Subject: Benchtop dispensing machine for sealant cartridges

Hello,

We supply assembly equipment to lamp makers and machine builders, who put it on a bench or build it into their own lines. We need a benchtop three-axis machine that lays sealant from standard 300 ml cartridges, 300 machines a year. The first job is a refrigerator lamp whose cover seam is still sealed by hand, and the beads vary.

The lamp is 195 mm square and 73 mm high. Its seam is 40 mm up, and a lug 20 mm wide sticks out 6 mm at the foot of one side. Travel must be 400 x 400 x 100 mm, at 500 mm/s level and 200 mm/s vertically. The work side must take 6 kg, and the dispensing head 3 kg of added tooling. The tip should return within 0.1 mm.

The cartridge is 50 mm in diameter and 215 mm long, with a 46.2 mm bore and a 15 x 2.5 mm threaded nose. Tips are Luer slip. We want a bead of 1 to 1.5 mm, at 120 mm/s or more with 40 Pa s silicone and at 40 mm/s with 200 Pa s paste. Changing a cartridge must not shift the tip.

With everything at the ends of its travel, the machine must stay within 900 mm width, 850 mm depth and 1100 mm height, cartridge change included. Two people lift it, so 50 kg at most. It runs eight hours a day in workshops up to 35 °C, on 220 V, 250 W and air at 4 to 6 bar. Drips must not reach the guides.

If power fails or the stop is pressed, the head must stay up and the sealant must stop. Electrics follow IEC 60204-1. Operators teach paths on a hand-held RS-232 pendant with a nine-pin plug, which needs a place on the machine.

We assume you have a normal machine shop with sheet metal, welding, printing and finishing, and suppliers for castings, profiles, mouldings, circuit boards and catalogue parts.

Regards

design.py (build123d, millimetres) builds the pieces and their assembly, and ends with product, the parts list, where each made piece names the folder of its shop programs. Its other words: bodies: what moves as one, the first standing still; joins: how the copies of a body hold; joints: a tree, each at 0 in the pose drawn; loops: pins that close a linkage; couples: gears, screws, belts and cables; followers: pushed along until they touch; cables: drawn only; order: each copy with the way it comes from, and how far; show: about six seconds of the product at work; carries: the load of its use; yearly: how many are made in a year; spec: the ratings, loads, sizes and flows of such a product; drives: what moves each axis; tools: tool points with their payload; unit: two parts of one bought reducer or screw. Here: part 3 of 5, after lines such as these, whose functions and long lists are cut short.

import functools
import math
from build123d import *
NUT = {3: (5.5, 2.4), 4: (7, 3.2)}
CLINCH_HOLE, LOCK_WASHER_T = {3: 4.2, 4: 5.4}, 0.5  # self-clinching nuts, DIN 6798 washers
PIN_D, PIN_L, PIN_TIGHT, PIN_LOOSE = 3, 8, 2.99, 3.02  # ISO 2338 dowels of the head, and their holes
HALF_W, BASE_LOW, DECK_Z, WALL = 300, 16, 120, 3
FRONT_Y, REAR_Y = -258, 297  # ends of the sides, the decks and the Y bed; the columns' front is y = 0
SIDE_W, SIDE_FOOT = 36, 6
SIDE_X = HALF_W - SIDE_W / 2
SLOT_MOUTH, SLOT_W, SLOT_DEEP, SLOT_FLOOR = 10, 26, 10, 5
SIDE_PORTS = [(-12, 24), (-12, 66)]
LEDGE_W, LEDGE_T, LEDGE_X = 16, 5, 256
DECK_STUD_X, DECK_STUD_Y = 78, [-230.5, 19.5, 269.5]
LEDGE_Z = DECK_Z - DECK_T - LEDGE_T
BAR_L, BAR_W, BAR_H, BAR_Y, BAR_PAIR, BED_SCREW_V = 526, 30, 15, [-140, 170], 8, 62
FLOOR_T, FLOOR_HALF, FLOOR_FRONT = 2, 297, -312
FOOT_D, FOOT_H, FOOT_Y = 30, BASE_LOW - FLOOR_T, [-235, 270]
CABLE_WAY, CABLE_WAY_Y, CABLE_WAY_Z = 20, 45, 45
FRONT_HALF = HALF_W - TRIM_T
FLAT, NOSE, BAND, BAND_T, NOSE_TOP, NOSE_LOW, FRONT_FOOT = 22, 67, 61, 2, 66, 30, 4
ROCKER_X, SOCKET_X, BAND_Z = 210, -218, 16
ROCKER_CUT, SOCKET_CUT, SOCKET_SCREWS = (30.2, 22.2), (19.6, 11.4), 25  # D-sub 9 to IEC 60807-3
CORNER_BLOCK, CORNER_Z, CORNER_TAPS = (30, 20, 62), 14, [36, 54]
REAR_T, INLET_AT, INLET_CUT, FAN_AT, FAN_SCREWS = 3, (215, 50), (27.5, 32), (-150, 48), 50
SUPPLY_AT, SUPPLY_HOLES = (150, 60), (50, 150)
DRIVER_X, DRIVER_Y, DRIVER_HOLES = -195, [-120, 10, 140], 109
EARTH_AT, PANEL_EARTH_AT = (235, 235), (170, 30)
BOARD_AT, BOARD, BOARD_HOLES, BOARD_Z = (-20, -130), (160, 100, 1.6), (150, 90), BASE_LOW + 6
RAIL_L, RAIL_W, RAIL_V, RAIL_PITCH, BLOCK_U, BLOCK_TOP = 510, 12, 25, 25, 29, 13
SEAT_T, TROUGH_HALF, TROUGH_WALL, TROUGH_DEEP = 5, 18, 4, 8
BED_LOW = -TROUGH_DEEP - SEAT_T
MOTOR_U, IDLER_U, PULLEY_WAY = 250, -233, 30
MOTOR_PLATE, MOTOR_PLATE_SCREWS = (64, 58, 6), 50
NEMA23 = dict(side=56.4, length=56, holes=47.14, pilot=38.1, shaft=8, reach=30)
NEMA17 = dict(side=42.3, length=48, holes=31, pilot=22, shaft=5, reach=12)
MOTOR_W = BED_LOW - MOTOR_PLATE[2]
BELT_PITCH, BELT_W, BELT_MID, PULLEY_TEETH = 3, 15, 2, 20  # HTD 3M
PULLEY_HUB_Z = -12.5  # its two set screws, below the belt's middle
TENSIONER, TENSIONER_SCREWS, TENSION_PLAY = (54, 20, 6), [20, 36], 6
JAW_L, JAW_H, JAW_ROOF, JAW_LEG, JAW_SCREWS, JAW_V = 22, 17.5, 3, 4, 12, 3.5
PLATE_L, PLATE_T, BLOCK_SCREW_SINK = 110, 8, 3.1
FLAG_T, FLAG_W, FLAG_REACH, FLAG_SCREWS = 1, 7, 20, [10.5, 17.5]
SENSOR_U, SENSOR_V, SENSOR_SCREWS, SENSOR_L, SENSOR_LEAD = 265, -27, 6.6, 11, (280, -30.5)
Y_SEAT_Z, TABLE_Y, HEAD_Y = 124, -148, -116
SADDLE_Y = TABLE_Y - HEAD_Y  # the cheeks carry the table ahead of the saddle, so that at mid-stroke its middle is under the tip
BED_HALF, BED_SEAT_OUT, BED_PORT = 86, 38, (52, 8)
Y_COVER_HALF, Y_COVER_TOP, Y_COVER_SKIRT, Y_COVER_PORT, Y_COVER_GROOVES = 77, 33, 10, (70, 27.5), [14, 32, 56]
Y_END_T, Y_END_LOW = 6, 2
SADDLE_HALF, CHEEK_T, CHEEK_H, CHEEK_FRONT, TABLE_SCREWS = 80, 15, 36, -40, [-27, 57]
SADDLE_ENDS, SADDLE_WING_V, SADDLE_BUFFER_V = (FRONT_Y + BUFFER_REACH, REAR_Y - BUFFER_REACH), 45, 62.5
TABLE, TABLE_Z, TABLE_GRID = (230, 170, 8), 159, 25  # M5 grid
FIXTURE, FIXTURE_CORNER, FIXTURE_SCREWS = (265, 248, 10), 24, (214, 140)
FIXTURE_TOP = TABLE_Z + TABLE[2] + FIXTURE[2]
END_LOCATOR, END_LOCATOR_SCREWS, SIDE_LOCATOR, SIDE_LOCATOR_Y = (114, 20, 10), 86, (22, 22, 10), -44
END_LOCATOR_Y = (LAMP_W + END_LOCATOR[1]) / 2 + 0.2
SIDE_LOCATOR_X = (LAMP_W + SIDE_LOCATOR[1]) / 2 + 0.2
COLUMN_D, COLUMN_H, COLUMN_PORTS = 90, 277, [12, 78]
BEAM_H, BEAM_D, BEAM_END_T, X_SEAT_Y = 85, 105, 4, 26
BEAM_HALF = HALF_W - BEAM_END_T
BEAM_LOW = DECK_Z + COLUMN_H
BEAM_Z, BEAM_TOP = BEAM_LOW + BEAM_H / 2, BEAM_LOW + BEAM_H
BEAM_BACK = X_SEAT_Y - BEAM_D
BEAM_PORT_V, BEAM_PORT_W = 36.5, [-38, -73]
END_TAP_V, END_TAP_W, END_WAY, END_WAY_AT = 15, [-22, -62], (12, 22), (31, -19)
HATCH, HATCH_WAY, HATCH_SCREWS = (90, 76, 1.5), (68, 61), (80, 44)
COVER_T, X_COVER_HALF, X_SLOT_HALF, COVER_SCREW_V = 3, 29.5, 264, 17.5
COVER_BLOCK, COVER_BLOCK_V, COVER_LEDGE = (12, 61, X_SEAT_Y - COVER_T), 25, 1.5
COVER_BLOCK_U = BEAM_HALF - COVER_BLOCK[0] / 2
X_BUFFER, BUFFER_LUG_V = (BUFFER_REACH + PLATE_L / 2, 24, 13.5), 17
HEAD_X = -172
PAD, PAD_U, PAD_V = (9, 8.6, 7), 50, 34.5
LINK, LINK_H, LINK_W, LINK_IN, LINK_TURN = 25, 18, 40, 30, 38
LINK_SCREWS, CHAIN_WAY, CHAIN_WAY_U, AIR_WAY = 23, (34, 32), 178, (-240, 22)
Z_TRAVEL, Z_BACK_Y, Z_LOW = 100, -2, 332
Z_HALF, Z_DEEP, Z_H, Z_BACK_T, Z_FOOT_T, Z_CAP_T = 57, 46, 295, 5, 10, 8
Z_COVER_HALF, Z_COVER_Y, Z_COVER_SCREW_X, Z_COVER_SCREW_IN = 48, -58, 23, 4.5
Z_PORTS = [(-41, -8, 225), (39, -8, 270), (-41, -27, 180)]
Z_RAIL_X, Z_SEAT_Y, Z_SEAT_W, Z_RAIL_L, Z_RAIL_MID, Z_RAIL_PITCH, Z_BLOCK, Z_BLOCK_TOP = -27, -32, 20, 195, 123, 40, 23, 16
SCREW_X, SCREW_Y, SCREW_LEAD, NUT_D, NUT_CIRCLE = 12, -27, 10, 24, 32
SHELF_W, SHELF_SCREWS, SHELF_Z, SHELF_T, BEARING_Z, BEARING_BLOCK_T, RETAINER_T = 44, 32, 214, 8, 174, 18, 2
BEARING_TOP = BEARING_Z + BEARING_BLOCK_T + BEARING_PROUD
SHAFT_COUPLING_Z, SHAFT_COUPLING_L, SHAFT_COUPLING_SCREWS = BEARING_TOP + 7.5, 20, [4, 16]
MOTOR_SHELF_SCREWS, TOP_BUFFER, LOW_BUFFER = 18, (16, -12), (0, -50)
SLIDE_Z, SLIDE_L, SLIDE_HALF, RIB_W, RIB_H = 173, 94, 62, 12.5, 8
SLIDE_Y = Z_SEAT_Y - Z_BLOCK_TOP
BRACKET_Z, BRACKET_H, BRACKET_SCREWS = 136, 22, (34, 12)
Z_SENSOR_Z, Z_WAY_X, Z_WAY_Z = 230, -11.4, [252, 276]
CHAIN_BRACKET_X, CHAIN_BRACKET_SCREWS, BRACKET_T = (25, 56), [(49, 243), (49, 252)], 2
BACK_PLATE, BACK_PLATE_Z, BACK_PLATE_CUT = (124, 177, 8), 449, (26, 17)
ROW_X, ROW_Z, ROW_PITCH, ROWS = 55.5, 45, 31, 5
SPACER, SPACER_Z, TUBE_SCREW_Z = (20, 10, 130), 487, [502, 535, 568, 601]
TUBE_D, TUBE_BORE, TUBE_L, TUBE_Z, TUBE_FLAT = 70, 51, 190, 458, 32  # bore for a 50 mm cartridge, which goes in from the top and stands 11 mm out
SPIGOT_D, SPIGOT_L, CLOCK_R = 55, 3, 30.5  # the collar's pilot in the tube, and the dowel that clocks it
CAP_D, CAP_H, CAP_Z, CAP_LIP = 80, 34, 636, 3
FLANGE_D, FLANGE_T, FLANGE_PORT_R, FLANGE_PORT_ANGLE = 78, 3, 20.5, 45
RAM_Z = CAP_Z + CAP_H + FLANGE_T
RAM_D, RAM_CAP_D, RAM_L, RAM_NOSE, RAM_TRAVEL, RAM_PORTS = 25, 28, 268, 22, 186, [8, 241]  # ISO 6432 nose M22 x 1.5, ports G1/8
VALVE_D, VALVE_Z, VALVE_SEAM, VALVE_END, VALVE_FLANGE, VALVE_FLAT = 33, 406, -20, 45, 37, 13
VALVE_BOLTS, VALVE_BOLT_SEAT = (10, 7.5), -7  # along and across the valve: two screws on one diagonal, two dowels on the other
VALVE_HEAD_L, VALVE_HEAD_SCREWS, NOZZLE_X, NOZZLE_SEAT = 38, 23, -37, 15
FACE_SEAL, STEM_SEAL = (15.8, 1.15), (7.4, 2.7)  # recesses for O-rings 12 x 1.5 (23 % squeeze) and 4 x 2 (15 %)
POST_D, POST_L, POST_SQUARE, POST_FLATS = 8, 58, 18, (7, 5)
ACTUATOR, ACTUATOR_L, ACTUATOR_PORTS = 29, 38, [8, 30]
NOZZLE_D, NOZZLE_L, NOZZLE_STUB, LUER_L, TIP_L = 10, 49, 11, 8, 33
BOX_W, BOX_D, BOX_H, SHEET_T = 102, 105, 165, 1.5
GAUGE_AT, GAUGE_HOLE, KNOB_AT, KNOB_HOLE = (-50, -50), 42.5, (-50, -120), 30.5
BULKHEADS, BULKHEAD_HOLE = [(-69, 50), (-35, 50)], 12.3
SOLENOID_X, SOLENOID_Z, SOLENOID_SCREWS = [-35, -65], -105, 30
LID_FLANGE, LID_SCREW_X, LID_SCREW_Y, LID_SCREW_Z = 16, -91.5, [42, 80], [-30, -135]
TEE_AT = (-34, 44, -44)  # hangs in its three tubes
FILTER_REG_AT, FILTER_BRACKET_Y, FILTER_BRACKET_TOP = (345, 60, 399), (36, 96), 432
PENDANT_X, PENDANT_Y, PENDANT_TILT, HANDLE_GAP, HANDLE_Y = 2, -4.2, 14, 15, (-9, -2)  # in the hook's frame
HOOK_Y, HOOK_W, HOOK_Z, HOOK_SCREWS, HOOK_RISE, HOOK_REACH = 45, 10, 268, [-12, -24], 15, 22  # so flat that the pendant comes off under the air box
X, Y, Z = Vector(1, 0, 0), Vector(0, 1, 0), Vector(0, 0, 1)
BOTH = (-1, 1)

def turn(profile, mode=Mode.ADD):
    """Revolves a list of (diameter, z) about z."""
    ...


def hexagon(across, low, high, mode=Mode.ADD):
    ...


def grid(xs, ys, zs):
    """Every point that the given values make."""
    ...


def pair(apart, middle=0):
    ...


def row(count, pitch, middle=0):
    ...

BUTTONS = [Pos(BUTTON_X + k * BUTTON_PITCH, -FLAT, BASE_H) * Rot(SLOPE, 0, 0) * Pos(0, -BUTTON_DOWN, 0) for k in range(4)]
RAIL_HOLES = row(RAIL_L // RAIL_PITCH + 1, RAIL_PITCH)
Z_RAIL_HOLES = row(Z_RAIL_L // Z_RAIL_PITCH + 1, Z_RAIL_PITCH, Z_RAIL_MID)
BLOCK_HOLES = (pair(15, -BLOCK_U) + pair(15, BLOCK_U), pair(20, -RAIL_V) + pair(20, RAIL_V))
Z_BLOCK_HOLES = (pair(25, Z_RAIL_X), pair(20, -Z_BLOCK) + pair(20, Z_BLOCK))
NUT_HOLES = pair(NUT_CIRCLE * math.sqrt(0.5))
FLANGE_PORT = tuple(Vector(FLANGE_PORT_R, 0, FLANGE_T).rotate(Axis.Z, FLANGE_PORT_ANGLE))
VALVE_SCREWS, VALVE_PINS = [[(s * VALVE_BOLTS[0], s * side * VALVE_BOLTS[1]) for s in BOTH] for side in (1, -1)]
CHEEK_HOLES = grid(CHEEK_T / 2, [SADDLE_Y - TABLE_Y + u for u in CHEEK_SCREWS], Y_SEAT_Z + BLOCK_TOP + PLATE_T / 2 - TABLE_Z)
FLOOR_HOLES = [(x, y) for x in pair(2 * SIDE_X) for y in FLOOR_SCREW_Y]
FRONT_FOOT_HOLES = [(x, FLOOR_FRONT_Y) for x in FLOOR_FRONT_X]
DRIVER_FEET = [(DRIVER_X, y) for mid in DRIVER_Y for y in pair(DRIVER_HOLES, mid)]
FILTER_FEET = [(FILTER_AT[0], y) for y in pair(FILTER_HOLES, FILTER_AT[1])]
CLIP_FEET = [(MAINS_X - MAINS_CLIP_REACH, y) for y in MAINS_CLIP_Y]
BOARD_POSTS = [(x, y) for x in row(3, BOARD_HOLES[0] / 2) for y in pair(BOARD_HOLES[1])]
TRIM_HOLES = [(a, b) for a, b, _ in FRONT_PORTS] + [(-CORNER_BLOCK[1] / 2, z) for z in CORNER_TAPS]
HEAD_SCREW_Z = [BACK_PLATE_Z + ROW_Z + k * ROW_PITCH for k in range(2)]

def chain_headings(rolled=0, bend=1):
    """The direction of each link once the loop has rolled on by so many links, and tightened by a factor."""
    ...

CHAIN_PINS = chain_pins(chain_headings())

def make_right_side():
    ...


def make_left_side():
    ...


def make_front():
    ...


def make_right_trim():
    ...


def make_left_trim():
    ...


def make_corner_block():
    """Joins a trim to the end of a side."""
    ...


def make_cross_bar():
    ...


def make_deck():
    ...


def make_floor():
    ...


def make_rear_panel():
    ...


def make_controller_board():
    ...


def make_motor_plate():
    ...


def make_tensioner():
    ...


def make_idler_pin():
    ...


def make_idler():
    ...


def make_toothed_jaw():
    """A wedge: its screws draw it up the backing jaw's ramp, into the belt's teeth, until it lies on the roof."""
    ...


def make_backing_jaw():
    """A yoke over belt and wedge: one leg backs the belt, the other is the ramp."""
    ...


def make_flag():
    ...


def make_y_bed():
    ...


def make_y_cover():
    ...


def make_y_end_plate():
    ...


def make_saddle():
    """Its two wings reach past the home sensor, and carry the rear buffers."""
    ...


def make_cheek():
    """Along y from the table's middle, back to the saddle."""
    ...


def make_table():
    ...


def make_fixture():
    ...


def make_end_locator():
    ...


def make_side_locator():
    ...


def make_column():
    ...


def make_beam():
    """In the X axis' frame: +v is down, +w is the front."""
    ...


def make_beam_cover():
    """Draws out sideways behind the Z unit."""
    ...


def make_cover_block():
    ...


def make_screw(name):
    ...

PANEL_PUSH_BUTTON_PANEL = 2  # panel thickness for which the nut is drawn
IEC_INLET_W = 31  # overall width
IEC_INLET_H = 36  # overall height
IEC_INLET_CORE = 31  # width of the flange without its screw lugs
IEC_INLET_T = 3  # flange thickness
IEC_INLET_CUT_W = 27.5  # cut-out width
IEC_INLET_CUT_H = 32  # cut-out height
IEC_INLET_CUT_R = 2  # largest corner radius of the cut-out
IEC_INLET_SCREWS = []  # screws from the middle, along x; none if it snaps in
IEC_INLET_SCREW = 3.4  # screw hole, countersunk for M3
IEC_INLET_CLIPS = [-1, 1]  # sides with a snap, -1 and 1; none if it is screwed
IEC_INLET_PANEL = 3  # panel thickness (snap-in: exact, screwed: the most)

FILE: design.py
IEC_INLET_INLET_Y = 5  # middle of the inlet above the middle of the cut-out
IEC_INLET_FUSE_Y = [-10.2]  # middle of the fuse drawer; none without a fuse
IEC_INLET_BEHIND = 24  # depth of the body behind the panel's outside
IEC_INLET_TAB = 6.3  # tab width, 0.8 thick
IEC_INLET_TAB_L = 8  # tab length


def make_iec_inlet_inlet():
    floor = IEC_INLET_T - 16.5  # the pins stand on it
    with BuildPart() as inlet:
        with BuildSketch():
            RectangleRounded(IEC_INLET_CORE, IEC_INLET_H, 2)
            for x in IEC_INLET_SCREWS:
                with Locations((x, 0)):
                    Circle(IEC_INLET_W / 2 - abs(x))
            make_hull()
        extrude(amount=IEC_INLET_T)
        with BuildSketch():
            RectangleRounded(IEC_INLET_CUT_W - 0.4, IEC_INLET_CUT_H - 0.4, IEC_INLET_CUT_R + 0.3)
        extrude(amount=-IEC_INLET_BEHIND)
        with BuildSketch(Plane.XY.offset(IEC_INLET_T)):
            with Locations((0, IEC_INLET_INLET_Y)):
                Polygon((-12.3, -8.3), (12.3, -8.3), (12.3, 3.3), (7.3, 8.3), (-7.3, 8.3), (-12.3, 3.3), align=None)
        extrude(amount=-16.5, mode=Mode.SUBTRACT)
        with Locations((-7, IEC_INLET_INLET_Y - 2, floor - 0.5), (7, IEC_INLET_INLET_Y - 2, floor - 0.5), (0, IEC_INLET_INLET_Y + 2, floor - 0.5)):
            Box(2, 4, 15.5, align=(Align.CENTER, Align.CENTER, Align.MIN))
        with Locations((-7, IEC_INLET_INLET_Y - 2, -IEC_INLET_BEHIND), (7, IEC_INLET_INLET_Y - 2, -IEC_INLET_BEHIND), (0, IEC_INLET_INLET_Y + 2, -IEC_INLET_BEHIND)):
            Box(0.8, IEC_INLET_TAB, 2 * IEC_INLET_TAB_L)
        for x in IEC_INLET_SCREWS:
            with Locations((x, 0, IEC_INLET_T)):
                CounterSinkHole(IEC_INLET_SCREW / 2, 3.2)
        for side in IEC_INLET_CLIPS:  # snaps that spring out behind the panel
            with BuildSketch(Plane.XZ):
                Polygon((side * (IEC_INLET_CUT_W / 2 - 0.5), -IEC_INLET_PANEL - 0.1), (side * (IEC_INLET_CUT_W / 2 + 1), -IEC_INLET_PANEL - 0.1), (side * (IEC_INLET_CUT_W / 2 - 0.5), -IEC_INLET_PANEL - 7), align=None)
            extrude(amount=4, both=True)
        for y in IEC_INLET_FUSE_Y:
            with BuildSketch(Plane.XY.offset(IEC_INLET_T)):
                with Locations((0, y)):
                    Rectangle(24, 8)
                    Rectangle(23, 7, mode=Mode.SUBTRACT)
                with Locations((0, y + 3)):
                    Rectangle(7, 2)  # notch to pull the drawer out
            extrude(amount=-1.5, mode=Mode.SUBTRACT)
    return inlet.part


FAN_S = 60  # side of the square frame
FAN_T = 25  # depth of the frame
FAN_P = 50  # pitch of the four screw holes
FAN_HOLE = 4.3  # screw hole
FAN_FL = 4  # thickness of each of the two flanges
FAN_BORE = 57  # air duct's inner diameter
FAN_HUB = 31  # rotor hub's diameter
FAN_BLADES = 7  # blades
FAN_ARMS = 3  # struts that hold the motor
FAN_ARM = 3  # depth of the struts
FAN_WIRE = 1.2  # lead's outer diameter


def make_fan_frame():
    with BuildPart() as frame:
        with BuildSketch(Plane.XY, Plane.XY.offset(FAN_T - FAN_FL)):
            RectangleRounded(FAN_S, FAN_S, (FAN_S - FAN_P) * 0.42)
        extrude(amount=FAN_FL)
        with Locations((0, 0, FAN_T / 2)):
            Cylinder(FAN_S / 2 - 0.2, FAN_T)
            Cylinder(FAN_BORE / 2, FAN_T, mode=Mode.SUBTRACT)
        with Locations((0, 0, FAN_ARM / 2)):
            Cylinder(FAN_HUB / 2, FAN_ARM)  # motor's base, with the circuit board inside
        reach = (FAN_BORE + 1 - FAN_HUB) / 2 + 1
        for k in range(FAN_ARMS):
            with Locations(Location((0, 0, 0), (0, 0, 360 / FAN_ARMS * k - 90)) * Location((FAN_HUB / 2 - 1 + reach / 2, 0, FAN_ARM / 2))):
                Box(reach, 2 * FAN_WIRE + 1.4, FAN_ARM)
        with Locations(*[(x, y, FAN_T / 2) for x in (-FAN_P / 2, FAN_P / 2) for y in (-FAN_P / 2, FAN_P / 2)]):
            Cylinder(FAN_HOLE / 2, FAN_T, mode=Mode.SUBTRACT)
        with Locations((0, -FAN_HUB / 2 + 1 - FAN_S / 2, FAN_WIRE / 2)):
            Box(2 * FAN_WIRE + 0.1, FAN_S, FAN_WIRE + 0.1, mode=Mode.SUBTRACT)  # the leads' channel, out through the flange
    return frame.part


def make_fan_rotor():
    low, high = FAN_ARM + 0.4, FAN_T - 0.5
    tall, tip = high - low - 0.8, FAN_BORE / 2 - 0.012 * FAN_S - 0.1
    with BuildPart() as blade:
        for r, lean in ((FAN_HUB / 2 - 0.6, 48), (tip + 2, 28)):
            c, s = math.cos(math.radians(lean)), math.sin(math.radians(lean))
            half = tall / s / 2 * 0.94
            with BuildSketch(Plane((r, 0, (low + high) / 2), (0, c, s), (1, 0, 0))):
                with BuildLine():
                    ThreePointArc((-half, 0), (0, half * 0.14 + 0.5 + FAN_S / 150), (half, 0))
                    ThreePointArc((half, 0), (0, half * 0.14), (-half, 0))
                make_face()
        loft()
        with Locations((0, 0, (low + high) / 2)):
            Cylinder(tip, high - low, mode=Mode.INTERSECT)
    with BuildPart() as rotor:
        with Locations((0, 0, (low + high) / 2)):
            Cylinder(FAN_HUB / 2, high - low)
        fillet(rotor.edges().group_by(Axis.Z)[-1], FAN_HUB * 0.04)
        for k in range(FAN_BLADES):
            add(blade.part.rotate(Axis.Z, 360 / FAN_BLADES * k))
    return rotor.part


POWER_SUPPLY_ENCLOSED_L = 215  # length
POWER_SUPPLY_ENCLOSED_W = 115  # width
POWER_SUPPLY_ENCLOSED_H = 30  # height
POWER_SUPPLY_ENCLOSED_HOLES = [[-75.0, -25.0], [-75.0, 25.0], [75.0, -25.0], [75.0, 25.0]]  # threaded holes in the base, x and y
POWER_SUPPLY_ENCLOSED_THREAD = 4  # their thread
POWER_SUPPLY_ENCLOSED_SCREW_IN = 4  # how deep a screw may enter the base
POWER_SUPPLY_ENCLOSED_ENDS = 9  # screw terminals
POWER_SUPPLY_ENCLOSED_PITCH = 9.5  # terminals, centre to centre
POWER_SUPPLY_ENCLOSED_STEP = 17  # length of the terminals' end
POWER_SUPPLY_ENCLOSED_VENTS = [23, 12]  # ventilation holes along and across
POWER_SUPPLY_ENCLOSED_VENT_X = -8.5  # middle of the ventilation holes
POWER_SUPPLY_ENCLOSED_FAN = []  # fan diameter; none if it cools by itself


def make_power_supply_enclosed_supply():
    edge = POWER_SUPPLY_ENCLOSED_L / 2 - POWER_SUPPLY_ENCLOSED_STEP  # the cover ends here, the terminals begin
    side = -POWER_SUPPLY_ENCLOSED_W / 2 + 3 + POWER_SUPPLY_ENCLOSED_ENDS * POWER_SUPPLY_ENCLOSED_PITCH / 2  # middle of the terminals
    low = Align.CENTER, Align.CENTER, Align.MIN
    with BuildPart() as supply:
        with Locations((-POWER_SUPPLY_ENCLOSED_STEP / 2, 0, 0)):
            Box(POWER_SUPPLY_ENCLOSED_L - POWER_SUPPLY_ENCLOSED_STEP, POWER_SUPPLY_ENCLOSED_W, POWER_SUPPLY_ENCLOSED_H, align=low)
        Box(POWER_SUPPLY_ENCLOSED_L, POWER_SUPPLY_ENCLOSED_W, 1.5, align=low)
        with Locations((edge + POWER_SUPPLY_ENCLOSED_STEP / 2 - 1, side, 0)):
            Box(POWER_SUPPLY_ENCLOSED_STEP - 2, POWER_SUPPLY_ENCLOSED_ENDS * POWER_SUPPLY_ENCLOSED_PITCH + 1.5, POWER_SUPPLY_ENCLOSED_H - 13, align=low)
        with Locations(*[(edge + POWER_SUPPLY_ENCLOSED_STEP / 2 - 1, side + (k - POWER_SUPPLY_ENCLOSED_ENDS / 2) * POWER_SUPPLY_ENCLOSED_PITCH, 0) for k in range(POWER_SUPPLY_ENCLOSED_ENDS + 1)]):
            Box(POWER_SUPPLY_ENCLOSED_STEP - 2, 1.5, POWER_SUPPLY_ENCLOSED_H - 5, align=low)
        with Locations(*[(edge + POWER_SUPPLY_ENCLOSED_STEP / 2, side + (k + 0.5 - POWER_SUPPLY_ENCLOSED_ENDS / 2) * POWER_SUPPLY_ENCLOSED_PITCH, POWER_SUPPLY_ENCLOSED_H - 13) for k in range(POWER_SUPPLY_ENCLOSED_ENDS)]):
            Cylinder(POWER_SUPPLY_ENCLOSED_PITCH * 0.35, 2.5, align=low)  # terminal screws
        with Locations(*[(edge + POWER_SUPPLY_ENCLOSED_STEP / 2, side + (k + 0.5 - POWER_SUPPLY_ENCLOSED_ENDS / 2) * POWER_SUPPLY_ENCLOSED_PITCH, POWER_SUPPLY_ENCLOSED_H - 10.5) for k in range(POWER_SUPPLY_ENCLOSED_ENDS)]):
            Box(POWER_SUPPLY_ENCLOSED_PITCH * 0.6, 1, 1.6, mode=Mode.SUBTRACT)
        with Locations(Location((edge, POWER_SUPPLY_ENCLOSED_W / 2 - 5, POWER_SUPPLY_ENCLOSED_H / 2), (0, 90, 0))):
            Cylinder(2.5, 4, align=low)  # trims the output voltage
        with Locations((POWER_SUPPLY_ENCLOSED_VENT_X, 0, POWER_SUPPLY_ENCLOSED_H)):
            with GridLocations(8, 8, *POWER_SUPPLY_ENCLOSED_VENTS):
                Cylinder(2.5, 2, mode=Mode.SUBTRACT)
        for fan in POWER_SUPPLY_ENCLOSED_FAN:
            with BuildSketch(Plane.XY.offset(POWER_SUPPLY_ENCLOSED_H)):
                with Locations((-POWER_SUPPLY_ENCLOSED_L / 2 + fan / 2 + 8, 0)):
                    for r in (1, 0.78, 0.56):
                        Circle(r * fan / 2)
                        Circle(r * fan / 2 - 4, mode=Mode.SUBTRACT)
                    Rectangle(fan, 3, mode=Mode.SUBTRACT)
                    Rectangle(3, fan, mode=Mode.SUBTRACT)
            extrude(amount=-1, mode=Mode.SUBTRACT)
        with Locations(*[(x, y, 0) for x, y in POWER_SUPPLY_ENCLOSED_HOLES]):
            Cylinder(POWER_SUPPLY_ENCLOSED_THREAD / 2, POWER_SUPPLY_ENCLOSED_SCREW_IN, align=low, mode=Mode.SUBTRACT)
    return supply.part


def make_power_supply_enclosed_terminal_cover():
    edge = POWER_SUPPLY_ENCLOSED_L / 2 - POWER_SUPPLY_ENCLOSED_STEP
    with BuildPart() as cover:
        with Locations((edge + 0.3, -POWER_SUPPLY_ENCLOSED_W / 2 + 3 + POWER_SUPPLY_ENCLOSED_ENDS * POWER_SUPPLY_ENCLOSED_PITCH / 2, POWER_SUPPLY_ENCLOSED_H - 0.5)):
            Box(POWER_SUPPLY_ENCLOSED_STEP - 0.3, POWER_SUPPLY_ENCLOSED_ENDS * POWER_SUPPLY_ENCLOSED_PITCH + 1.5, 1.2, align=(Align.MIN, Align.CENTER, Align.MAX))
        with Locations((POWER_SUPPLY_ENCLOSED_L / 2, -POWER_SUPPLY_ENCLOSED_W / 2 + 3 + POWER_SUPPLY_ENCLOSED_ENDS * POWER_SUPPLY_ENCLOSED_PITCH / 2, POWER_SUPPLY_ENCLOSED_H - 0.5)):
            Box(1.2, POWER_SUPPLY_ENCLOSED_ENDS * POWER_SUPPLY_ENCLOSED_PITCH + 1.5, 7, align=(Align.MAX, Align.CENTER, Align.MAX))
    return cover.part


PUSH_IN_ELBOW_TUBE = 4  # tube outside diameter
PUSH_IN_ELBOW_D = 5  # thread diameter, major
PUSH_IN_ELBOW_PITCH = 0.8  # thread pitch
PUSH_IN_ELBOW_LT = 4  # thread length
PUSH_IN_ELBOW_HEX = 8  # width across flats
PUSH_IN_ELBOW_HEX_H = 4  # height of the hexagon
PUSH_IN_ELBOW_BODY = 10.5  # body diameter
PUSH_IN_ELBOW_AXIS_H = 12.0  # height of the tube's axis over the seat
PUSH_IN_ELBOW_REACH = 18.5  # from the thread's axis to the collar's end
PUSH_IN_ELBOW_COLLAR = 2.2  # height of the release collar over the body
PUSH_IN_ELBOW_INSERT = 15  # depth that the tube goes in, from the collar's end
PUSH_IN_ELBOW_ORIFICE = 2.5  # narrowest bore


def make_push_in_elbow_stud():
    with BuildPart() as stud:
        with BuildSketch():
            RegularPolygon(PUSH_IN_ELBOW_HEX / 2, 6, major_radius=False)
        extrude(amount=PUSH_IN_ELBOW_HEX_H)
        Cylinder(PUSH_IN_ELBOW_D / 2, PUSH_IN_ELBOW_LT, align=(Align.CENTER, Align.CENTER, Align.MAX))
        chamfer(stud.faces().sort_by(Axis.Z)[0].edges(), PUSH_IN_ELBOW_PITCH * 0.6)
        Cylinder(PUSH_IN_ELBOW_ORIFICE / 2 + 1, PUSH_IN_ELBOW_HEX_H + 4, align=(Align.CENTER, Align.CENTER, Align.MIN))  # the body swivels on this
        Cylinder(PUSH_IN_ELBOW_ORIFICE / 2, 80, mode=Mode.SUBTRACT)
    return stud.part


def make_push_in_elbow_body():
    up, out = (Align.CENTER, Align.CENTER, Align.MIN), (0, 90, 0)
    with BuildPart() as body:
        with Locations((0, 0, PUSH_IN_ELBOW_HEX_H + 0.1)):
            Cylinder(PUSH_IN_ELBOW_BODY / 2, PUSH_IN_ELBOW_AXIS_H - PUSH_IN_ELBOW_HEX_H - 0.1, align=up)
        with Locations(Location((0, 0, PUSH_IN_ELBOW_AXIS_H), out)):
            Cylinder(PUSH_IN_ELBOW_BODY / 2, PUSH_IN_ELBOW_REACH - PUSH_IN_ELBOW_COLLAR, align=up)
            Sphere(PUSH_IN_ELBOW_BODY / 2)
        chamfer(body.faces().sort_by(Axis.X)[-1].edges(), 0.6)
        with Locations((0, 0, PUSH_IN_ELBOW_HEX_H)):
            Cylinder(PUSH_IN_ELBOW_ORIFICE / 2 + 1.05, 4.1, align=up, mode=Mode.SUBTRACT)
            Cylinder(PUSH_IN_ELBOW_ORIFICE / 2, PUSH_IN_ELBOW_AXIS_H - PUSH_IN_ELBOW_HEX_H, align=up, mode=Mode.SUBTRACT)
        with Locations(Location((0, 0, PUSH_IN_ELBOW_AXIS_H), out)):
            Cylinder(PUSH_IN_ELBOW_ORIFICE / 2, PUSH_IN_ELBOW_REACH, align=up, mode=Mode.SUBTRACT)
        with Locations(Location((PUSH_IN_ELBOW_REACH - PUSH_IN_ELBOW_INSERT, 0, PUSH_IN_ELBOW_AXIS_H), out)):
            Cylinder(PUSH_IN_ELBOW_TUBE / 2 + 0.1, PUSH_IN_ELBOW_INSERT, align=up, mode=Mode.SUBTRACT)  # the tube stops here
        with Locations(Location((PUSH_IN_ELBOW_REACH - PUSH_IN_ELBOW_COLLAR - 6, 0, PUSH_IN_ELBOW_AXIS_H), out)):
            Cylinder(PUSH_IN_ELBOW_TUBE / 2 + 1, 6, align=up, mode=Mode.SUBTRACT)  # room for the collar's sleeve
    return body.part

def make_push_in_elbow_collar():
    up, out, x = (Align.CENTER, Align.CENTER, Align.MIN), (0, 90, 0), PUSH_IN_ELBOW_REACH - PUSH_IN_ELBOW_COLLAR
    with BuildPart() as collar:
        with Locations(Location((x - 4.5, 0, PUSH_IN_ELBOW_AXIS_H), out)):
            Cylinder(PUSH_IN_ELBOW_TUBE / 2 + 0.95, 4.5 + PUSH_IN_ELBOW_COLLAR, align=up)
        with Locations(Location((x + 1.1, 0, PUSH_IN_ELBOW_AXIS_H), out)):
            Cylinder(PUSH_IN_ELBOW_TUBE / 2 + 2, PUSH_IN_ELBOW_COLLAR - 1.1, align=up)
        chamfer(collar.faces().sort_by(Axis.X)[-1].edges(), 0.3)
        with Locations(Location((x, 0, PUSH_IN_ELBOW_AXIS_H), out)):
            Cylinder(PUSH_IN_ELBOW_TUBE / 2 + 0.1, 20, mode=Mode.SUBTRACT)
    return collar.part


RAM_ELBOW_TUBE = 4  # tube outside diameter
RAM_ELBOW_D = 9.73  # thread diameter, major
RAM_ELBOW_PITCH = 0.907  # thread pitch
RAM_ELBOW_LT = 6  # thread length
RAM_ELBOW_HEX = 13  # width across flats
RAM_ELBOW_HEX_H = 5  # height of the hexagon
RAM_ELBOW_BODY = 10.5  # body diameter
RAM_ELBOW_AXIS_H = 13.0  # height of the tube's axis over the seat
RAM_ELBOW_REACH = 18.5  # from the thread's axis to the collar's end
RAM_ELBOW_COLLAR = 2.2  # height of the release collar over the body
RAM_ELBOW_INSERT = 15  # depth that the tube goes in, from the collar's end
RAM_ELBOW_ORIFICE = 2.8  # narrowest bore
RAM_ELBOW_TOP = 19  # the throttle's lock nut stands here
RAM_THROTTLE_STEM = (4, 3)  # diameter and depth of its stem in the body


def make_ram_elbow_stud():
    with BuildPart() as stud:
        with BuildSketch():
            RegularPolygon(RAM_ELBOW_HEX / 2, 6, major_radius=False)
        extrude(amount=RAM_ELBOW_HEX_H)
        Cylinder(RAM_ELBOW_D / 2, RAM_ELBOW_LT, align=(Align.CENTER, Align.CENTER, Align.MAX))
        chamfer(stud.faces().sort_by(Axis.Z)[0].edges(), RAM_ELBOW_PITCH * 0.6)
        Cylinder(RAM_ELBOW_ORIFICE / 2 + 1, RAM_ELBOW_HEX_H + 4, align=(Align.CENTER, Align.CENTER, Align.MIN))  # the body swivels on this
        Cylinder(RAM_ELBOW_ORIFICE / 2, 80, mode=Mode.SUBTRACT)
    return stud.part


def make_ram_elbow_body():
    up, out = (Align.CENTER, Align.CENTER, Align.MIN), (0, 90, 0)
    with BuildPart() as body:
        with Locations((0, 0, RAM_ELBOW_HEX_H + 0.1)):
            Cylinder(RAM_ELBOW_BODY / 2 + 0.5, RAM_ELBOW_TOP - RAM_ELBOW_HEX_H - 0.1, align=up)
        with Locations(Location((0, 0, RAM_ELBOW_AXIS_H), out)):
            Cylinder(RAM_ELBOW_BODY / 2, RAM_ELBOW_REACH - RAM_ELBOW_COLLAR, align=up)
        chamfer(body.faces().sort_by(Axis.X)[-1].edges(), 0.6)
        with Locations((0, 0, RAM_ELBOW_HEX_H)):
            Cylinder(RAM_ELBOW_ORIFICE / 2 + 1.05, 4.1, align=up, mode=Mode.SUBTRACT)
            Cylinder(RAM_ELBOW_ORIFICE / 2, RAM_ELBOW_AXIS_H - RAM_ELBOW_HEX_H, align=up, mode=Mode.SUBTRACT)
        with Locations(Location((0, 0, RAM_ELBOW_AXIS_H), out)):
            Cylinder(RAM_ELBOW_ORIFICE / 2, RAM_ELBOW_REACH, align=up, mode=Mode.SUBTRACT)
        with Locations(Location((RAM_ELBOW_REACH - RAM_ELBOW_INSERT, 0, RAM_ELBOW_AXIS_H), out)):
            Cylinder(RAM_ELBOW_TUBE / 2, RAM_ELBOW_INSERT, align=up, mode=Mode.SUBTRACT)  # grips the tube, which stops here
        with Locations(Location((RAM_ELBOW_REACH - RAM_ELBOW_COLLAR - 6, 0, RAM_ELBOW_AXIS_H), out)):
            Cylinder(RAM_ELBOW_TUBE / 2 + 1, 6, align=up, mode=Mode.SUBTRACT)  # room for the collar's sleeve
        with Locations((0, 0, RAM_ELBOW_TOP - RAM_THROTTLE_STEM[1])):
            Cylinder(RAM_THROTTLE_STEM[0] / 2, RAM_THROTTLE_STEM[1], align=up, mode=Mode.SUBTRACT)
    return body.part


def make_ram_elbow_collar():
    up, out, x = (Align.CENTER, Align.CENTER, Align.MIN), (0, 90, 0), RAM_ELBOW_REACH - RAM_ELBOW_COLLAR
    with BuildPart() as collar:
        with Locations(Location((x - 4.5, 0, RAM_ELBOW_AXIS_H), out)):
            Cylinder(RAM_ELBOW_TUBE / 2 + 0.95, 4.5 + RAM_ELBOW_COLLAR, align=up)
        with Locations(Location((x + 1.1, 0, RAM_ELBOW_AXIS_H), out)):
            Cylinder(RAM_ELBOW_TUBE / 2 + 2, RAM_ELBOW_COLLAR - 1.1, align=up)
        chamfer(collar.faces().sort_by(Axis.X)[-1].edges(), 0.3)
        with Locations(Location((x, 0, RAM_ELBOW_AXIS_H), out)):
            Cylinder(RAM_ELBOW_TUBE / 2 + 0.1, 20, mode=Mode.SUBTRACT)
    return collar.part


def make_ram_throttle():
    """The needle that throttles the outflowing air, with its lock nut and knob."""
    top, (stem, deep) = RAM_ELBOW_TOP, RAM_THROTTLE_STEM
    with BuildPart() as throttle:
        turn([(0, top - deep), (stem, top - deep), (stem, top + 7), (7, top + 7), (7, top + 10.5), (6, top + 11), (0, top + 11)])
        hexagon(7, top, top + 2.5)
    return throttle.part


# ================================================================ where things lie
def frame(origin, x, z):
    return Location(Plane(origin, x_dir=x, z_dir=z))


def heads(within, points, out):
    """Places of screws or nuts at these points of a frame, facing out."""
    return [within * Location(Plane(p, z_dir=out)) for p in points]


def both_axes(*places):
    return [axis * p for axis in (Y_AXIS, X_AXIS) for p in places]


WORLD = Location()
Y_AXIS = frame((0, 0, Y_SEAT_Z), Y, Z)
X_AXIS = frame((0, X_SEAT_Y, BEAM_Z), -X, -Y)
CARRIAGES = [Y_AXIS * Pos(SADDLE_Y, 0, BLOCK_TOP), X_AXIS * Pos(-HEAD_X, 0, BLOCK_TOP)]
FRONT = Pos(0, FRONT_Y, BASE_LOW)
SOCKET, ROCKER = [FRONT * frame((x, -BAND, BAND_Z), X, -Y) for x in (SOCKET_X, ROCKER_X)]
STOP, PUSH_BUTTONS = FRONT * BUTTONS[2], [FRONT * BUTTONS[k] for k in (0, 1, 3)]
INLET = frame((INLET_AT[0], REAR_Y + REAR_T, BASE_LOW + INLET_AT[1]), -X, Y)
FAN = frame((FAN_AT[0], REAR_Y, BASE_LOW + FAN_AT[1]), Z, -Y)
EARTHS = [Pos(*EARTH_AT, BASE_LOW), frame((PANEL_EARTH_AT[0], REAR_Y, BASE_LOW + PANEL_EARTH_AT[1]), X, -Y)]
SUPPLY = Pos(*SUPPLY_AT, BASE_LOW) * Rot(0, 0, -90)
DECKS = [Pos(0, (FRONT_Y + REAR_Y) / 2, DECK_Z) * Rot(0, 0, a) for a in (0, 180)]
DECK_STUDS = [(s * x, y) for s in (1, -1) for x in (DECK_STUD_X, LEDGE_X) for y in DECK_STUD_Y]
BAR_HOLES = [y for bar in BAR_Y for y in pair(2 * BAR_PAIR, bar)]
Y_ENDS = [Y_AXIS * Pos(FRONT_Y, 0, 0) * Rot(0, 0, 180), Y_AXIS * Pos(REAR_Y, 0, 0)]
CHEEKS = [Pos(x, TABLE_Y, TABLE_Z) for x in pair(2 * SADDLE_HALF + CHEEK_T)]
COVER_BLOCKS = [X_AXIS * Rot(0, 0, a) for a in (0, 180)]
WORK = Pos(0, TABLE_Y, FIXTURE_TOP)
BEAM_ENDS = [X_AXIS * Rot(0, 0, a) * Pos(BEAM_HALF, 0, 0) for a in (0, 180)]
Z_UNIT = Pos(HEAD_X, Z_BACK_Y, Z_LOW)
Z_GUIDE = Z_UNIT * frame((Z_RAIL_X, Z_SEAT_Y, 0), Z, -Y)
Z_SCREW = Z_UNIT * Pos(SCREW_X, SCREW_Y, 0)
Z_MOTOR = Z_SCREW * frame((0, 0, SHELF_Z + SHELF_T), X, -Z)
SLIDE = Z_UNIT * Pos(0, SLIDE_Y, SLIDE_Z)
SENSORS = both_axes(Pos(SENSOR_U, SENSOR_V, 0)) + [Z_GUIDE * Pos(Z_SENSOR_Z, 0, 0)]
FLAGS = [c * Pos(PLATE_L / 2, SENSOR_V, PLATE_T / 2) for c in CARRIAGES] + [Z_GUIDE * Pos(SLIDE_Z + SLIDE_L / 2, 0, Z_BLOCK_TOP + PLATE_T / 2)]
LINKS = [Pos(p) * Rot(0, -a, 0) for p, a in zip(CHAIN_PINS, chain_headings())]
PLATE_Y = Z_BACK_Y + SLIDE_Y - PLATE_T - RIB_H
HEAD = Pos(HEAD_X, HEAD_Y, 0)
VALVE = HEAD * frame((0, 0, VALVE_Z), Y, X)
ACTUATOR_AT = VALVE * Pos(0, 0, VALVE_END + POST_L)
NOZZLE = HEAD * Pos(NOZZLE_X, 0, VALVE_Z - NOZZLE_SEAT)
TIP = NOZZLE * Pos(0, 0, -NOZZLE_L - 1)
RAM_ELBOWS = [HEAD * frame((0, 12, RAM_Z + z), way, Y) for z, way in zip(RAM_PORTS, (Z, -Z))]
BRANCH = RAM_ELBOWS[1] * Pos(RAM_ELBOW_REACH, 0, RAM_ELBOW_AXIS_H)
FLANGE = HEAD * Pos(0, 0, CAP_Z + CAP_H)
CAP_FITTING = FLANGE * Pos(FLANGE_PORT) * Rot(0, 0, FLANGE_PORT_ANGLE + 30)
ELBOWS = [ACTUATOR_AT * frame((0, ACTUATOR / 2, z), -X, Y) * Rot(0, 0, a) for z, a in zip(ACTUATOR_PORTS, (0, 30))]
BOX = Pos(-HALF_W, 0, BEAM_TOP)
GAUGE, KNOB = [BOX * frame((x, 0, z), X, -Y) for x, z in (GAUGE_AT, KNOB_AT)]
TEE = BOX * Pos(TEE_AT)
AIR_IN = Pos(FILTER_REG_AT)
AIR_MOUTH = AIR_IN * frame((0, 0, -24), X, -Y)
HOOK = Pos(-HALF_W, HOOK_Y, HOOK_Z) * Rot(0, 0, -90)
HOOK_TOP = BRACKET_T / 2 / math.cos(math.radians(HOOK_RISE)) - (PENDANT_Y + HANDLE_Y[0] + BRACKET_T / 2) * math.tan(math.radians(HOOK_RISE))
PENDANT = HOOK * Pos(PENDANT_X, PENDANT_Y, HOOK_TOP - HANDLE_GAP / math.cos(math.radians(PENDANT_TILT))
                     - (PENDANT_X - HOOK_W / 2) * math.tan(math.radians(PENDANT_TILT))) * Rot(0, PENDANT_TILT, 0)
KEYPAD = ["w  w", "dddb", "dodb", "dddo", "wwwb", "wwwb", "wwwb", "wwwb"]


def keys(colour):
    return [PENDANT * Pos(x, 0, -74 - 11.6 * r) for r, line in enumerate(KEYPAD) for x, c in zip(row(4, 17.4), line) if c == colour]


PLACES = {
    "Corner block": [Pos(0, FRONT_Y, BASE_LOW + CORNER_Z + CORNER_BLOCK[2] / 2) * Rot(0, a, 0) * Pos(FRONT_HALF, 0, 0) for a in (0, 180)],
    "Cross bar": [Pos(0, y, LEDGE_Z) for y in BAR_Y],
    "Deck": DECKS,
    "Deck stud": heads(WORLD, [(*p, DECK_Z) for p in DECK_STUDS], -Z),
    "Deck washer": heads(WORLD, [(*p, LEDGE_Z) for p in DECK_STUDS], -Z),
    "Deck nut": heads(WORLD, [(*p, LEDGE_Z - LOCK_WASHER_T) for p in DECK_STUDS], -Z),
    "Foot": [Pos(p) for p in grid(pair(2 * SIDE_X), FOOT_Y, FOOT_H)],
    "Board standoff": [Pos(BOARD_AT[0] + x, BOARD_AT[1] + y, FOOT_H) for x, y in BOARD_POSTS],
    "Driver": [Pos(DRIVER_X, y, BASE_LOW) for y in DRIVER_Y],
    "Driver plug": [Pos(DRIVER_X + 26, y, BASE_LOW + 8) for mid in DRIVER_Y for y in pair(56, mid)],
    "Fan nut": heads(FAN, grid(pair(FAN_SCREWS), pair(FAN_SCREWS), FAN_FL), Z),
    "Socket nut": [SOCKET * frame((x, 0, -BAND_T), Y, -Z) for x in pair(SOCKET_SCREWS)],
    "Side grommet": [frame((s * (SIDE_X - SIDE_W / 2), CABLE_WAY_Y, BASE_LOW + CABLE_WAY_Z), Y, X * -s) for s in (1, -1)],
    "Earth tag": [e * Pos(0, 0, LOCK_WASHER_T + NUT[4][1]) for e in EARTHS],
    "Earth washer": EARTHS,
    "Column grommet": [Pos(x, CABLE_WAY_Y, DECK_Z) for x in pair(2 * SIDE_X)],
    "Beam grommet": heads(WORLD, grid(pair(2 * SIDE_X), CABLE_WAY_Y, BEAM_LOW), -Z),
    "Sensor grommet": both_axes(Pos(*SENSOR_LEAD, 0)),
    "Way grommet": [BEAM_ENDS[0] * frame((BEAM_END_T + SHEET_T, s * END_WAY_AT[0], END_WAY_AT[1]), Y, X) for s in BOTH],
    "Column spacer": [Pos(p) for p in grid(pair(2 * SIDE_X), COLUMN_PORTS, DECK_Z - SLOT_DEEP)],
    "Floor nut": heads(WORLD, [(*p, FOOT_H) for p in DRIVER_FEET + FILTER_FEET + CLIP_FEET], -Z),
    "Mains clip": [Pos(*p, BASE_LOW) for p in CLIP_FEET],
    "Lid nut": heads(BOX, grid(LID_SCREW_X, BOX_D - 2 * SHEET_T, LID_SCREW_Z), -Y) + heads(BOX, grid(LID_SCREW_X, LID_SCREW_Y, 2 * SHEET_T - BOX_H), Z),
    "Chain nut": [LINKS[-1] * Pos(LINK / 2, y, 2.5 - LINK_H / 2) for y in pair(LINK_SCREWS)],
    "Face O-ring": [VALVE * Pos(0, 0, VALVE_SEAM + FACE_SEAL[1] / 2), HEAD * Pos(0, 0, VALVE_Z + VALVE_FLAT - FACE_SEAL[1] / 2)],
    "Earth nut": [e * Pos(0, 0, LOCK_WASHER_T + z) for e in EARTHS for z in (0, NUT[4][1] + 0.8)],
    **dict.fromkeys(["Button body", "Button"], PUSH_BUTTONS),
    "Button nut": [b * Pos(0, 0, PANEL_PUSH_BUTTON_PANEL - WALL) for b in PUSH_BUTTONS],
    "Rail": both_axes(*[Pos(0, v, 0) for v in pair(2 * RAIL_V)]),
    "Rail block": [c * Pos(p) for c in CARRIAGES for p in grid(pair(2 * BLOCK_U), pair(2 * RAIL_V), -BLOCK_TOP)],
    **dict.fromkeys(["Motor plate", "Belt motor", "Belt motor rotor"], both_axes(Pos(MOTOR_U, 0, MOTOR_W))),
    "Pulley": both_axes(Pos(MOTOR_U, 0, BELT_MID)),
    "Belt": both_axes(Pos(MOTOR_U, 0, BELT_MID - BELT_W / 2)),
    **dict.fromkeys(["Tensioner", "Idler pin"], both_axes(Pos(IDLER_U, 0, BED_LOW))),
    **dict.fromkeys(["Idler", "Idler spacer"], both_axes(Pos(IDLER_U, 0, BELT_MID))),
    **dict.fromkeys(["Idler bearing inner", "Idler bearing outer"], both_axes(*[Pos(IDLER_U, 0, BELT_MID) * Rot(a, 0, 0) * Pos(0, 0, 2) for a in (0, 180)])),
    "Idler clip": both_axes(Pos(IDLER_U, 0, BELT_MID + 7.02)),
    **dict.fromkeys(["Toothed jaw", "Backing jaw"], CARRIAGES),
    "Flag": FLAGS,
    "Home sensor": SENSORS,
    "Buffer": [b for u, out in zip(SADDLE_ENDS, (-X, X)) for b in heads(CARRIAGES[0], grid(u, pair(2 * SADDLE_BUFFER_V), PLATE_T / 2), out)]
    + [b for end in COVER_BLOCKS for b in heads(end, [X_BUFFER], -X)] + [Z_UNIT * Pos(*LOW_BUFFER, Z_FOOT_T), Z_SCREW * frame((*TOP_BUFFER, BEARING_Z), X, -Z)],
    "Y end plate": Y_ENDS,
    "Cheek": CHEEKS,
    "Table dowel": [Pos(x, TABLE_Y, TABLE_Z + 1) for x in pair(FIXTURE_SCREWS[0])],
    "End locator": [WORK * Rot(0, 0, a) * Pos(0, -END_LOCATOR_Y, 0) for a in (0, 180)],
    "Side locator": [WORK * Pos(s * SIDE_LOCATOR_X, SIDE_LOCATOR_Y, 0) * Rot(0, 0, 90 * s) for s in BOTH],
    "Column": [Pos(-SIDE_X, COLUMN_D, DECK_Z) * Rot(0, 0, 180), Pos(SIDE_X, 0, DECK_Z)],
    "Beam end": BEAM_ENDS,
    "Cover block": [end * Pos(COVER_BLOCK_U, 0, 0) for end in COVER_BLOCKS],
    "Chain link": LINKS[1:-1],
    "Z rail block": [Z_GUIDE * Pos(z, 0, 0) for z in pair(2 * Z_BLOCK, SLIDE_Z)],
    **dict.fromkeys(["Fixed bearing inner", "Fixed bearing outer"], [Z_SCREW * Pos(0, 0, BEARING_TOP - z) for z in (14, 7)]),
    "Z grommet": heads(Z_UNIT, grid(Z_WAY_X, 0, Z_WAY_Z), Y),
    "Head dowel": [HEAD * Pos(*p, VALVE_Z + VALVE_FLAT - PIN_L / 2) for p in VALVE_PINS] + [HEAD * frame((0, CLOCK_R, TUBE_Z + 4.5), X, -Z)],
    "Valve post": [VALVE * Pos(p) for p in grid(pair(POST_SQUARE), pair(POST_SQUARE), VALVE_END)],
    **dict.fromkeys(["Elbow stud", "Elbow body", "Elbow collar"], ELBOWS),
    **dict.fromkeys(["Ram elbow stud", "Ram elbow body", "Ram elbow collar", "Ram throttle"], RAM_ELBOWS),
    **dict.fromkeys(["Bulkhead", "Bulkhead collar", "Bulkhead nut"], [BOX * Pos(*p, 0) for p in BULKHEADS]),
    "Solenoid valve": [BOX * Pos(x, BOX_D - SHEET_T, SOLENOID_Z) for x in SOLENOID_X],
    "White key": keys("w"), "Dark key": keys("d"), "Blue key": keys("b"), "Orange key": keys("o"),
}
SIDE_PORT_POINTS = [(s * (SIDE_X + x), 0, BASE_LOW + z) for s in BOTH for x, z in SIDE_PORTS]
SCREWS = {
    "Cross bar screw": ("ISO10642 M4x16", heads(WORLD, grid(pair(2 * LEDGE_X), BAR_HOLES, LEDGE_Z + LEDGE_T), Z)),
    "Bed screw": ("ISO4762 M5x16", heads(WORLD, grid(pair(2 * BED_SCREW_V), BAR_HOLES, LEDGE_Z + LEDGE_T), Z)),
    "Corner screw": ("ISO4762 M5x30", heads(Pos(0, FRONT_Y - CORNER_BLOCK[1], 0), SIDE_PORT_POINTS, -Y)),
    "Trim screw": ("ISO10642 M4x12", [h for s in BOTH for h in heads(FRONT, [(s * HALF_W, *p) for p in TRIM_HOLES], X * s)]),
    "Rear screw": ("ISO7380 M5x12", heads(Pos(0, REAR_Y + REAR_T, 0), SIDE_PORT_POINTS, Y)),
    "Floor screw": ("ISO7380 M4x8", heads(WORLD, [(*p, FOOT_H) for p in FLOOR_HOLES], -Z)),
    "Front foot screw": ("ISO7380 M4x8", heads(WORLD, [(*p, FOOT_H) for p in FRONT_FOOT_HOLES], -Z)),
    "Supply screw": ("ISO4762 M4x5", heads(SUPPLY, grid(pair(SUPPLY_HOLES[1]), pair(SUPPLY_HOLES[0]), -FLOOR_T), -Z)),
    "Driver screw": ("ISO4762 M4x8", heads(WORLD, [(*p, BASE_LOW + 4) for p in DRIVER_FEET], Z)),
    "Filter screw": ("ISO4762 M4x6", heads(WORLD, [(*p, BASE_LOW + 1) for p in FILTER_FEET], Z)),
    "Clip screw": ("ISO4762 M4x6", heads(WORLD, [(*p, BASE_LOW + 2) for p in CLIP_FEET], Z)),
    "Earth stud": ("ISO7380 M4x12", [e * frame((0, 0, -t), X, -Z) for e, t in zip(EARTHS, (FLOOR_T, REAR_T))]),
    "Board screw": ("ISO7380 M3x6", heads(Pos(*BOARD_AT, BOARD_Z + BOARD[2]), [(*p, 0) for p in BOARD_POSTS], Z)),
    "Fan screw": ("ISO7380 M4x12", heads(FAN, grid(pair(FAN_SCREWS), pair(FAN_SCREWS), -REAR_T), -Z)),
    "Socket screw": ("ISO4762 M3x8", heads(SOCKET, grid(pair(SOCKET_SCREWS), 0, 1), Z)),
    "Column foot screw": ("ISO4762 M6x30", heads(WORLD, grid(pair(2 * SIDE_X), COLUMN_PORTS, DECK_Z - SLOT_DEEP - SLOT_FLOOR), -Z)),
    "Column top screw": ("ISO4762 M6x16", heads(WORLD, grid(pair(2 * SIDE_X), COLUMN_PORTS, BEAM_LOW + WALL), Z)),
    "Rail screw": ("ISO4762 M3x8", both_axes(*heads(WORLD, grid(RAIL_HOLES, pair(2 * RAIL_V), 3.5), Z))),
    "Block screw": ("ISO4762 M3x8", [h for c in CARRIAGES for h in heads(c, grid(*BLOCK_HOLES, PLATE_T - BLOCK_SCREW_SINK), Z)]),
    "Jaw screw": ("ISO4762 M3x16", [h for c in CARRIAGES for h in heads(c, grid(pair(JAW_SCREWS), JAW_V, PLATE_T - BLOCK_SCREW_SINK), Z)]),
    "Motor screw": ("ISO4762 M4x10", both_axes(*heads(Pos(MOTOR_U, 0, MOTOR_W), grid(pair(NEMA23["holes"]), pair(NEMA23["holes"]), -5), -Z))),
    "Motor plate screw": ("ISO7380 M5x10", both_axes(*heads(WORLD, grid(pair(MOTOR_PLATE_SCREWS, MOTOR_U), 0, -TROUGH_DEEP), Z))),
    "Pulley set screw": ("ISO4026 M4x4", both_axes(*[Pos(MOTOR_U, 0, BELT_MID + PULLEY_HUB_Z) * frame(way * r, Z, way) for way, r in ((Y, 7.5), (X, 8))])),
    "Tensioner screw": ("ISO7380 M5x10", both_axes(*heads(Pos(IDLER_U, 0, -TROUGH_DEEP), grid(TENSIONER_SCREWS, 0, 0), Z))),
    "Sensor screw": ("ISO4762 M3x8", [h for s in SENSORS for h in heads(s, grid(0, pair(SENSOR_SCREWS), 3), Z)]),
    "Flag screw": ("ISO7380 M3x6", [h for f in FLAGS for h in heads(f, grid(FLAG_T, FLAG_SCREWS, 0), X)]),
    "Y end screw": ("ISO4762 M4x16", [h for e in Y_ENDS for h in heads(e, grid(Y_END_T, pair(2 * BED_PORT[0]), BED_PORT[1]), X)]),
    "Y cover screw": ("ISO4762 M3x12", [h for e in Y_ENDS for h in heads(e, grid(Y_END_T, pair(2 * Y_COVER_PORT[0]), Y_COVER_PORT[1]), X)]),
    "Cheek screw": ("ISO4762 M4x25", [h for c, s in zip(CHEEKS, BOTH) for h in heads(c, [(s * x, y, z) for x, y, z in CHEEK_HOLES], X * s)]),
    "Table screw": ("ISO4762 M5x12", [h for c in CHEEKS for h in heads(c, grid(0, TABLE_SCREWS, TABLE[2] - 5.3), Z)]),
    "Fixture screw": ("ISO4762 M5x12", heads(WORK, grid(*map(pair, FIXTURE_SCREWS), -5.5), Z)),
    "Locator screw": ("ISO4762 M5x12", heads(WORK, grid(pair(END_LOCATOR_SCREWS), pair(2 * END_LOCATOR_Y), 4.5) + grid(pair(2 * SIDE_LOCATOR_X), SIDE_LOCATOR_Y, 4.5), Z)),
    "Beam end screw": ("ISO10642 M4x12", [h for e in BEAM_ENDS for h in heads(e, grid(BEAM_END_T, pair(2 * BEAM_PORT_V), BEAM_PORT_W), X)]),
    "Cover block screw": ("ISO4762 M4x20", heads(X_AXIS, grid(pair(2 * COVER_BLOCK_U), pair(2 * COVER_BLOCK_V), COVER_BLOCK[2] - 8), Z)),
    "Beam cover screw": ("ISO7380 M4x10", heads(X_AXIS, grid(pair(2 * COVER_BLOCK_U), pair(2 * COVER_SCREW_V), X_SEAT_Y), Z)),
    "Hatch screw": ("ISO7380 M3x6", heads(X_AXIS, grid(pair(HATCH_SCREWS[0], MOTOR_U), pair(HATCH_SCREWS[1]), BEAM_BACK - HATCH[2]), -Z)),
    "Z housing screw": ("ISO4762 M4x12", heads(Z_UNIT, grid(pair(2 * PAD_U), -Z_BACK_T, pair(2 * PAD_V, BEAM_Z - Z_LOW)), -Y)),
    "Z rail screw": ("ISO4762 M3x10", heads(Z_GUIDE, grid(Z_RAIL_HOLES, 0, 5.5), Z)),
    "Z block screw": ("ISO4762 M3x8", heads(SLIDE, grid(Z_BLOCK_HOLES[0], 3.4 - PLATE_T, Z_BLOCK_HOLES[1]), -Y)),
    "Bearing block screw": ("ISO7380 M4x12", heads(Z_UNIT, grid(pair(SHELF_SCREWS, SCREW_X), 0, BEARING_Z + BEARING_BLOCK_T / 2), Y)),
    "Shelf screw": ("ISO7380 M4x12", heads(Z_UNIT, grid(pair(MOTOR_SHELF_SCREWS, SCREW_X), 0, SHELF_Z + SHELF_T / 2), Y)),
    "Z motor screw": ("ISO4762 M3x12", heads(Z_SCREW, grid(pair(NEMA17["holes"]), pair(NEMA17["holes"]), SHELF_Z), -Z)),
    "Retainer screw": ("ISO4762 M3x8", heads(Z_SCREW, grid(pair(SHELF_SCREWS), 0, BEARING_TOP + RETAINER_T), Z)),
    "Coupling set screw": ("ISO4026 M3x6", heads(Z_SCREW, [(0, y, SHAFT_COUPLING_Z + z) for y, z in zip((-8.5, -8), SHAFT_COUPLING_SCREWS)], -Y)),
    "Ball nut screw": ("ISO4762 M4x16", heads(Z_SCREW, grid(NUT_HOLES, NUT_HOLES, BRACKET_Z - 10), -Z)),
    "Nut bracket screw": ("ISO4762 M4x12", heads(Z_UNIT, grid(pair(BRACKET_SCREWS[0], SCREW_X), SLIDE_Y - PLATE_T + 4.2, pair(BRACKET_SCREWS[1], BRACKET_Z + BRACKET_H / 2)), -Y)),
    "Z end screw": ("ISO4762 M4x12", [h for z, out in ((Z_FOOT_T - 3.5, -Z), (Z_H - Z_CAP_T + 3.5, Z)) for h in heads(Z_UNIT, [(x, y, z) for x, y, _ in Z_PORTS], out)]),
    "Z cover screw": ("ISO7380 M3x8", heads(Z_UNIT, grid(pair(2 * Z_COVER_SCREW_X), Z_COVER_Y - COVER_T, [Z_COVER_SCREW_IN, Z_H - Z_COVER_SCREW_IN]), -Y)),
    "Chain bracket screw": ("ISO7380 M4x8", heads(Z_UNIT, [(x, BRACKET_T, z) for x, z in CHAIN_BRACKET_SCREWS], Y)),
    "Chain screw": ("ISO7380 M3x6", heads(LINKS[0], grid(LINK / 2, pair(LINK_SCREWS), 2.5 - LINK_H / 2), Z)),
    "Chain head screw": ("ISO7380 M3x8", heads(LINKS[-1], grid(LINK / 2, pair(LINK_SCREWS), -BRACKET_T - LINK_H / 2), -Z)),
    "Head screw": ("ISO4762 M5x20", heads(WORLD, grid(pair(2 * ROW_X, HEAD_X), PLATE_Y - BACK_PLATE[2], HEAD_SCREW_Z), -Y)),
    "Holder screw": ("ISO7380 M5x20", heads(WORLD, grid(HEAD_X, PLATE_Y - 4, TUBE_SCREW_Z), Y)),
    "Valve screw": ("ISO4762 M3x25", heads(HEAD, [(*p, VALVE_Z + VALVE_BOLT_SEAT) for p in VALVE_SCREWS], -Z)),
    "Valve head screw": ("ISO4762 M3x30", heads(VALVE, grid(pair(VALVE_HEAD_SCREWS), 0, VALVE_SEAM - VALVE_HEAD_L + 14), -Z)),
    "Actuator screw": ("ISO4762 M3x40", heads(ACTUATOR_AT, grid(pair(POST_SQUARE), pair(POST_SQUARE), ACTUATOR_L - 3.5), Z)),
    "Air box screw": ("ISO7380 M4x6", heads(BEAM_ENDS[0], grid(BEAM_END_T + SHEET_T, pair(2 * END_TAP_V), END_TAP_W), X)),
    "Lid screw": ("ISO7380 M3x6", heads(BOX, grid(LID_SCREW_X, BOX_D, LID_SCREW_Z), Y) + heads(BOX, grid(LID_SCREW_X, LID_SCREW_Y, -BOX_H), -Z)),
    "Solenoid screw": ("ISO7380 M3x8", heads(BOX, grid(SOLENOID_X, BOX_D, pair(SOLENOID_SCREWS, SOLENOID_Z)), Y)),
    "Inlet bracket screw": ("ISO7380 M4x6", heads(BEAM_ENDS[1], grid(BEAM_END_T + BRACKET_T, -END_TAP_V, END_TAP_W), X)),
    "Hook screw": ("ISO7380 M3x5", heads(HOOK, grid(0, -BRACKET_T, HOOK_SCREWS), -Y)),
}
PLACES.update({name: places for name, (_, places) in SCREWS.items()})


def copies(name, piece):
    return [place * piece for place in PLACES[name]]


def screws(name):
    return copies(name, make_screw(SCREWS[name][0]))


if __name__ == "__main__":
    assembly = Compound(children=[
        Pos(SIDE_X, 0, BASE_LOW) * make_right_side(),  # Right side-1
        Pos(-SIDE_X, 0, BASE_LOW) * make_left_side(),  # Left side-1
        FRONT * make_front(),  # Front-1
        FRONT * Pos(FRONT_HALF, 0, 0) * make_right_trim(),  # Right trim-1
        FRONT * Pos(-FRONT_HALF, 0, 0) * make_left_trim(),  # Left trim-1
        *copies("Corner block", make_corner_block()),  # Corner block
        *copies("Cross bar", make_cross_bar()),  # Cross bar
        *copies("Deck", make_deck()),  # Deck
        Pos(0, 0, FOOT_H) * make_floor(),  # Floor-1
        Pos(0, REAR_Y, BASE_LOW) * make_rear_panel(),  # Rear panel-1
        Pos(*BOARD_AT, BOARD_Z) * make_controller_board(),  # Controller board-1
        *copies("Motor plate", make_motor_plate()),  # Motor plate
        *copies("Tensioner", make_tensioner()),  # Tensioner
        *copies("Idler pin", make_idler_pin()),  # Idler pin
        *copies("Idler", make_idler()),  # Idler
        *copies("Toothed jaw", make_toothed_jaw()),  # Toothed jaw
        *copies("Backing jaw", make_backing_jaw()),  # Backing jaw
        *copies("Flag", make_flag()),  # Flag
        Y_AXIS * make_y_bed(),  # Y bed-1
        Y_AXIS * make_y_cover(),  # Y cover-1
        *copies("Y end plate", make_y_end_plate()),  # Y end plate
        CARRIAGES[0] * make_saddle(),  # Saddle-1
        *copies("Cheek", make_cheek()),  # Cheek
        Pos(0, TABLE_Y, TABLE_Z) * make_table(),  # Table-1
        WORK * Pos(0, 0, -FIXTURE[2]) * make_fixture(),  # Fixture-1
        *copies("End locator", make_end_locator()),  # End locator
        *copies("Side locator", make_side_locator()),  # Side locator
        *copies("Column", make_column()),  # Column
        X_AXIS * make_beam(),  # Beam-1
        X_AXIS * Pos(0, 0, COVER_BLOCK[2]) * make_beam_cover(),  # Beam cover-1
        *copies("Cover block", make_cover_block()),  # Cover block
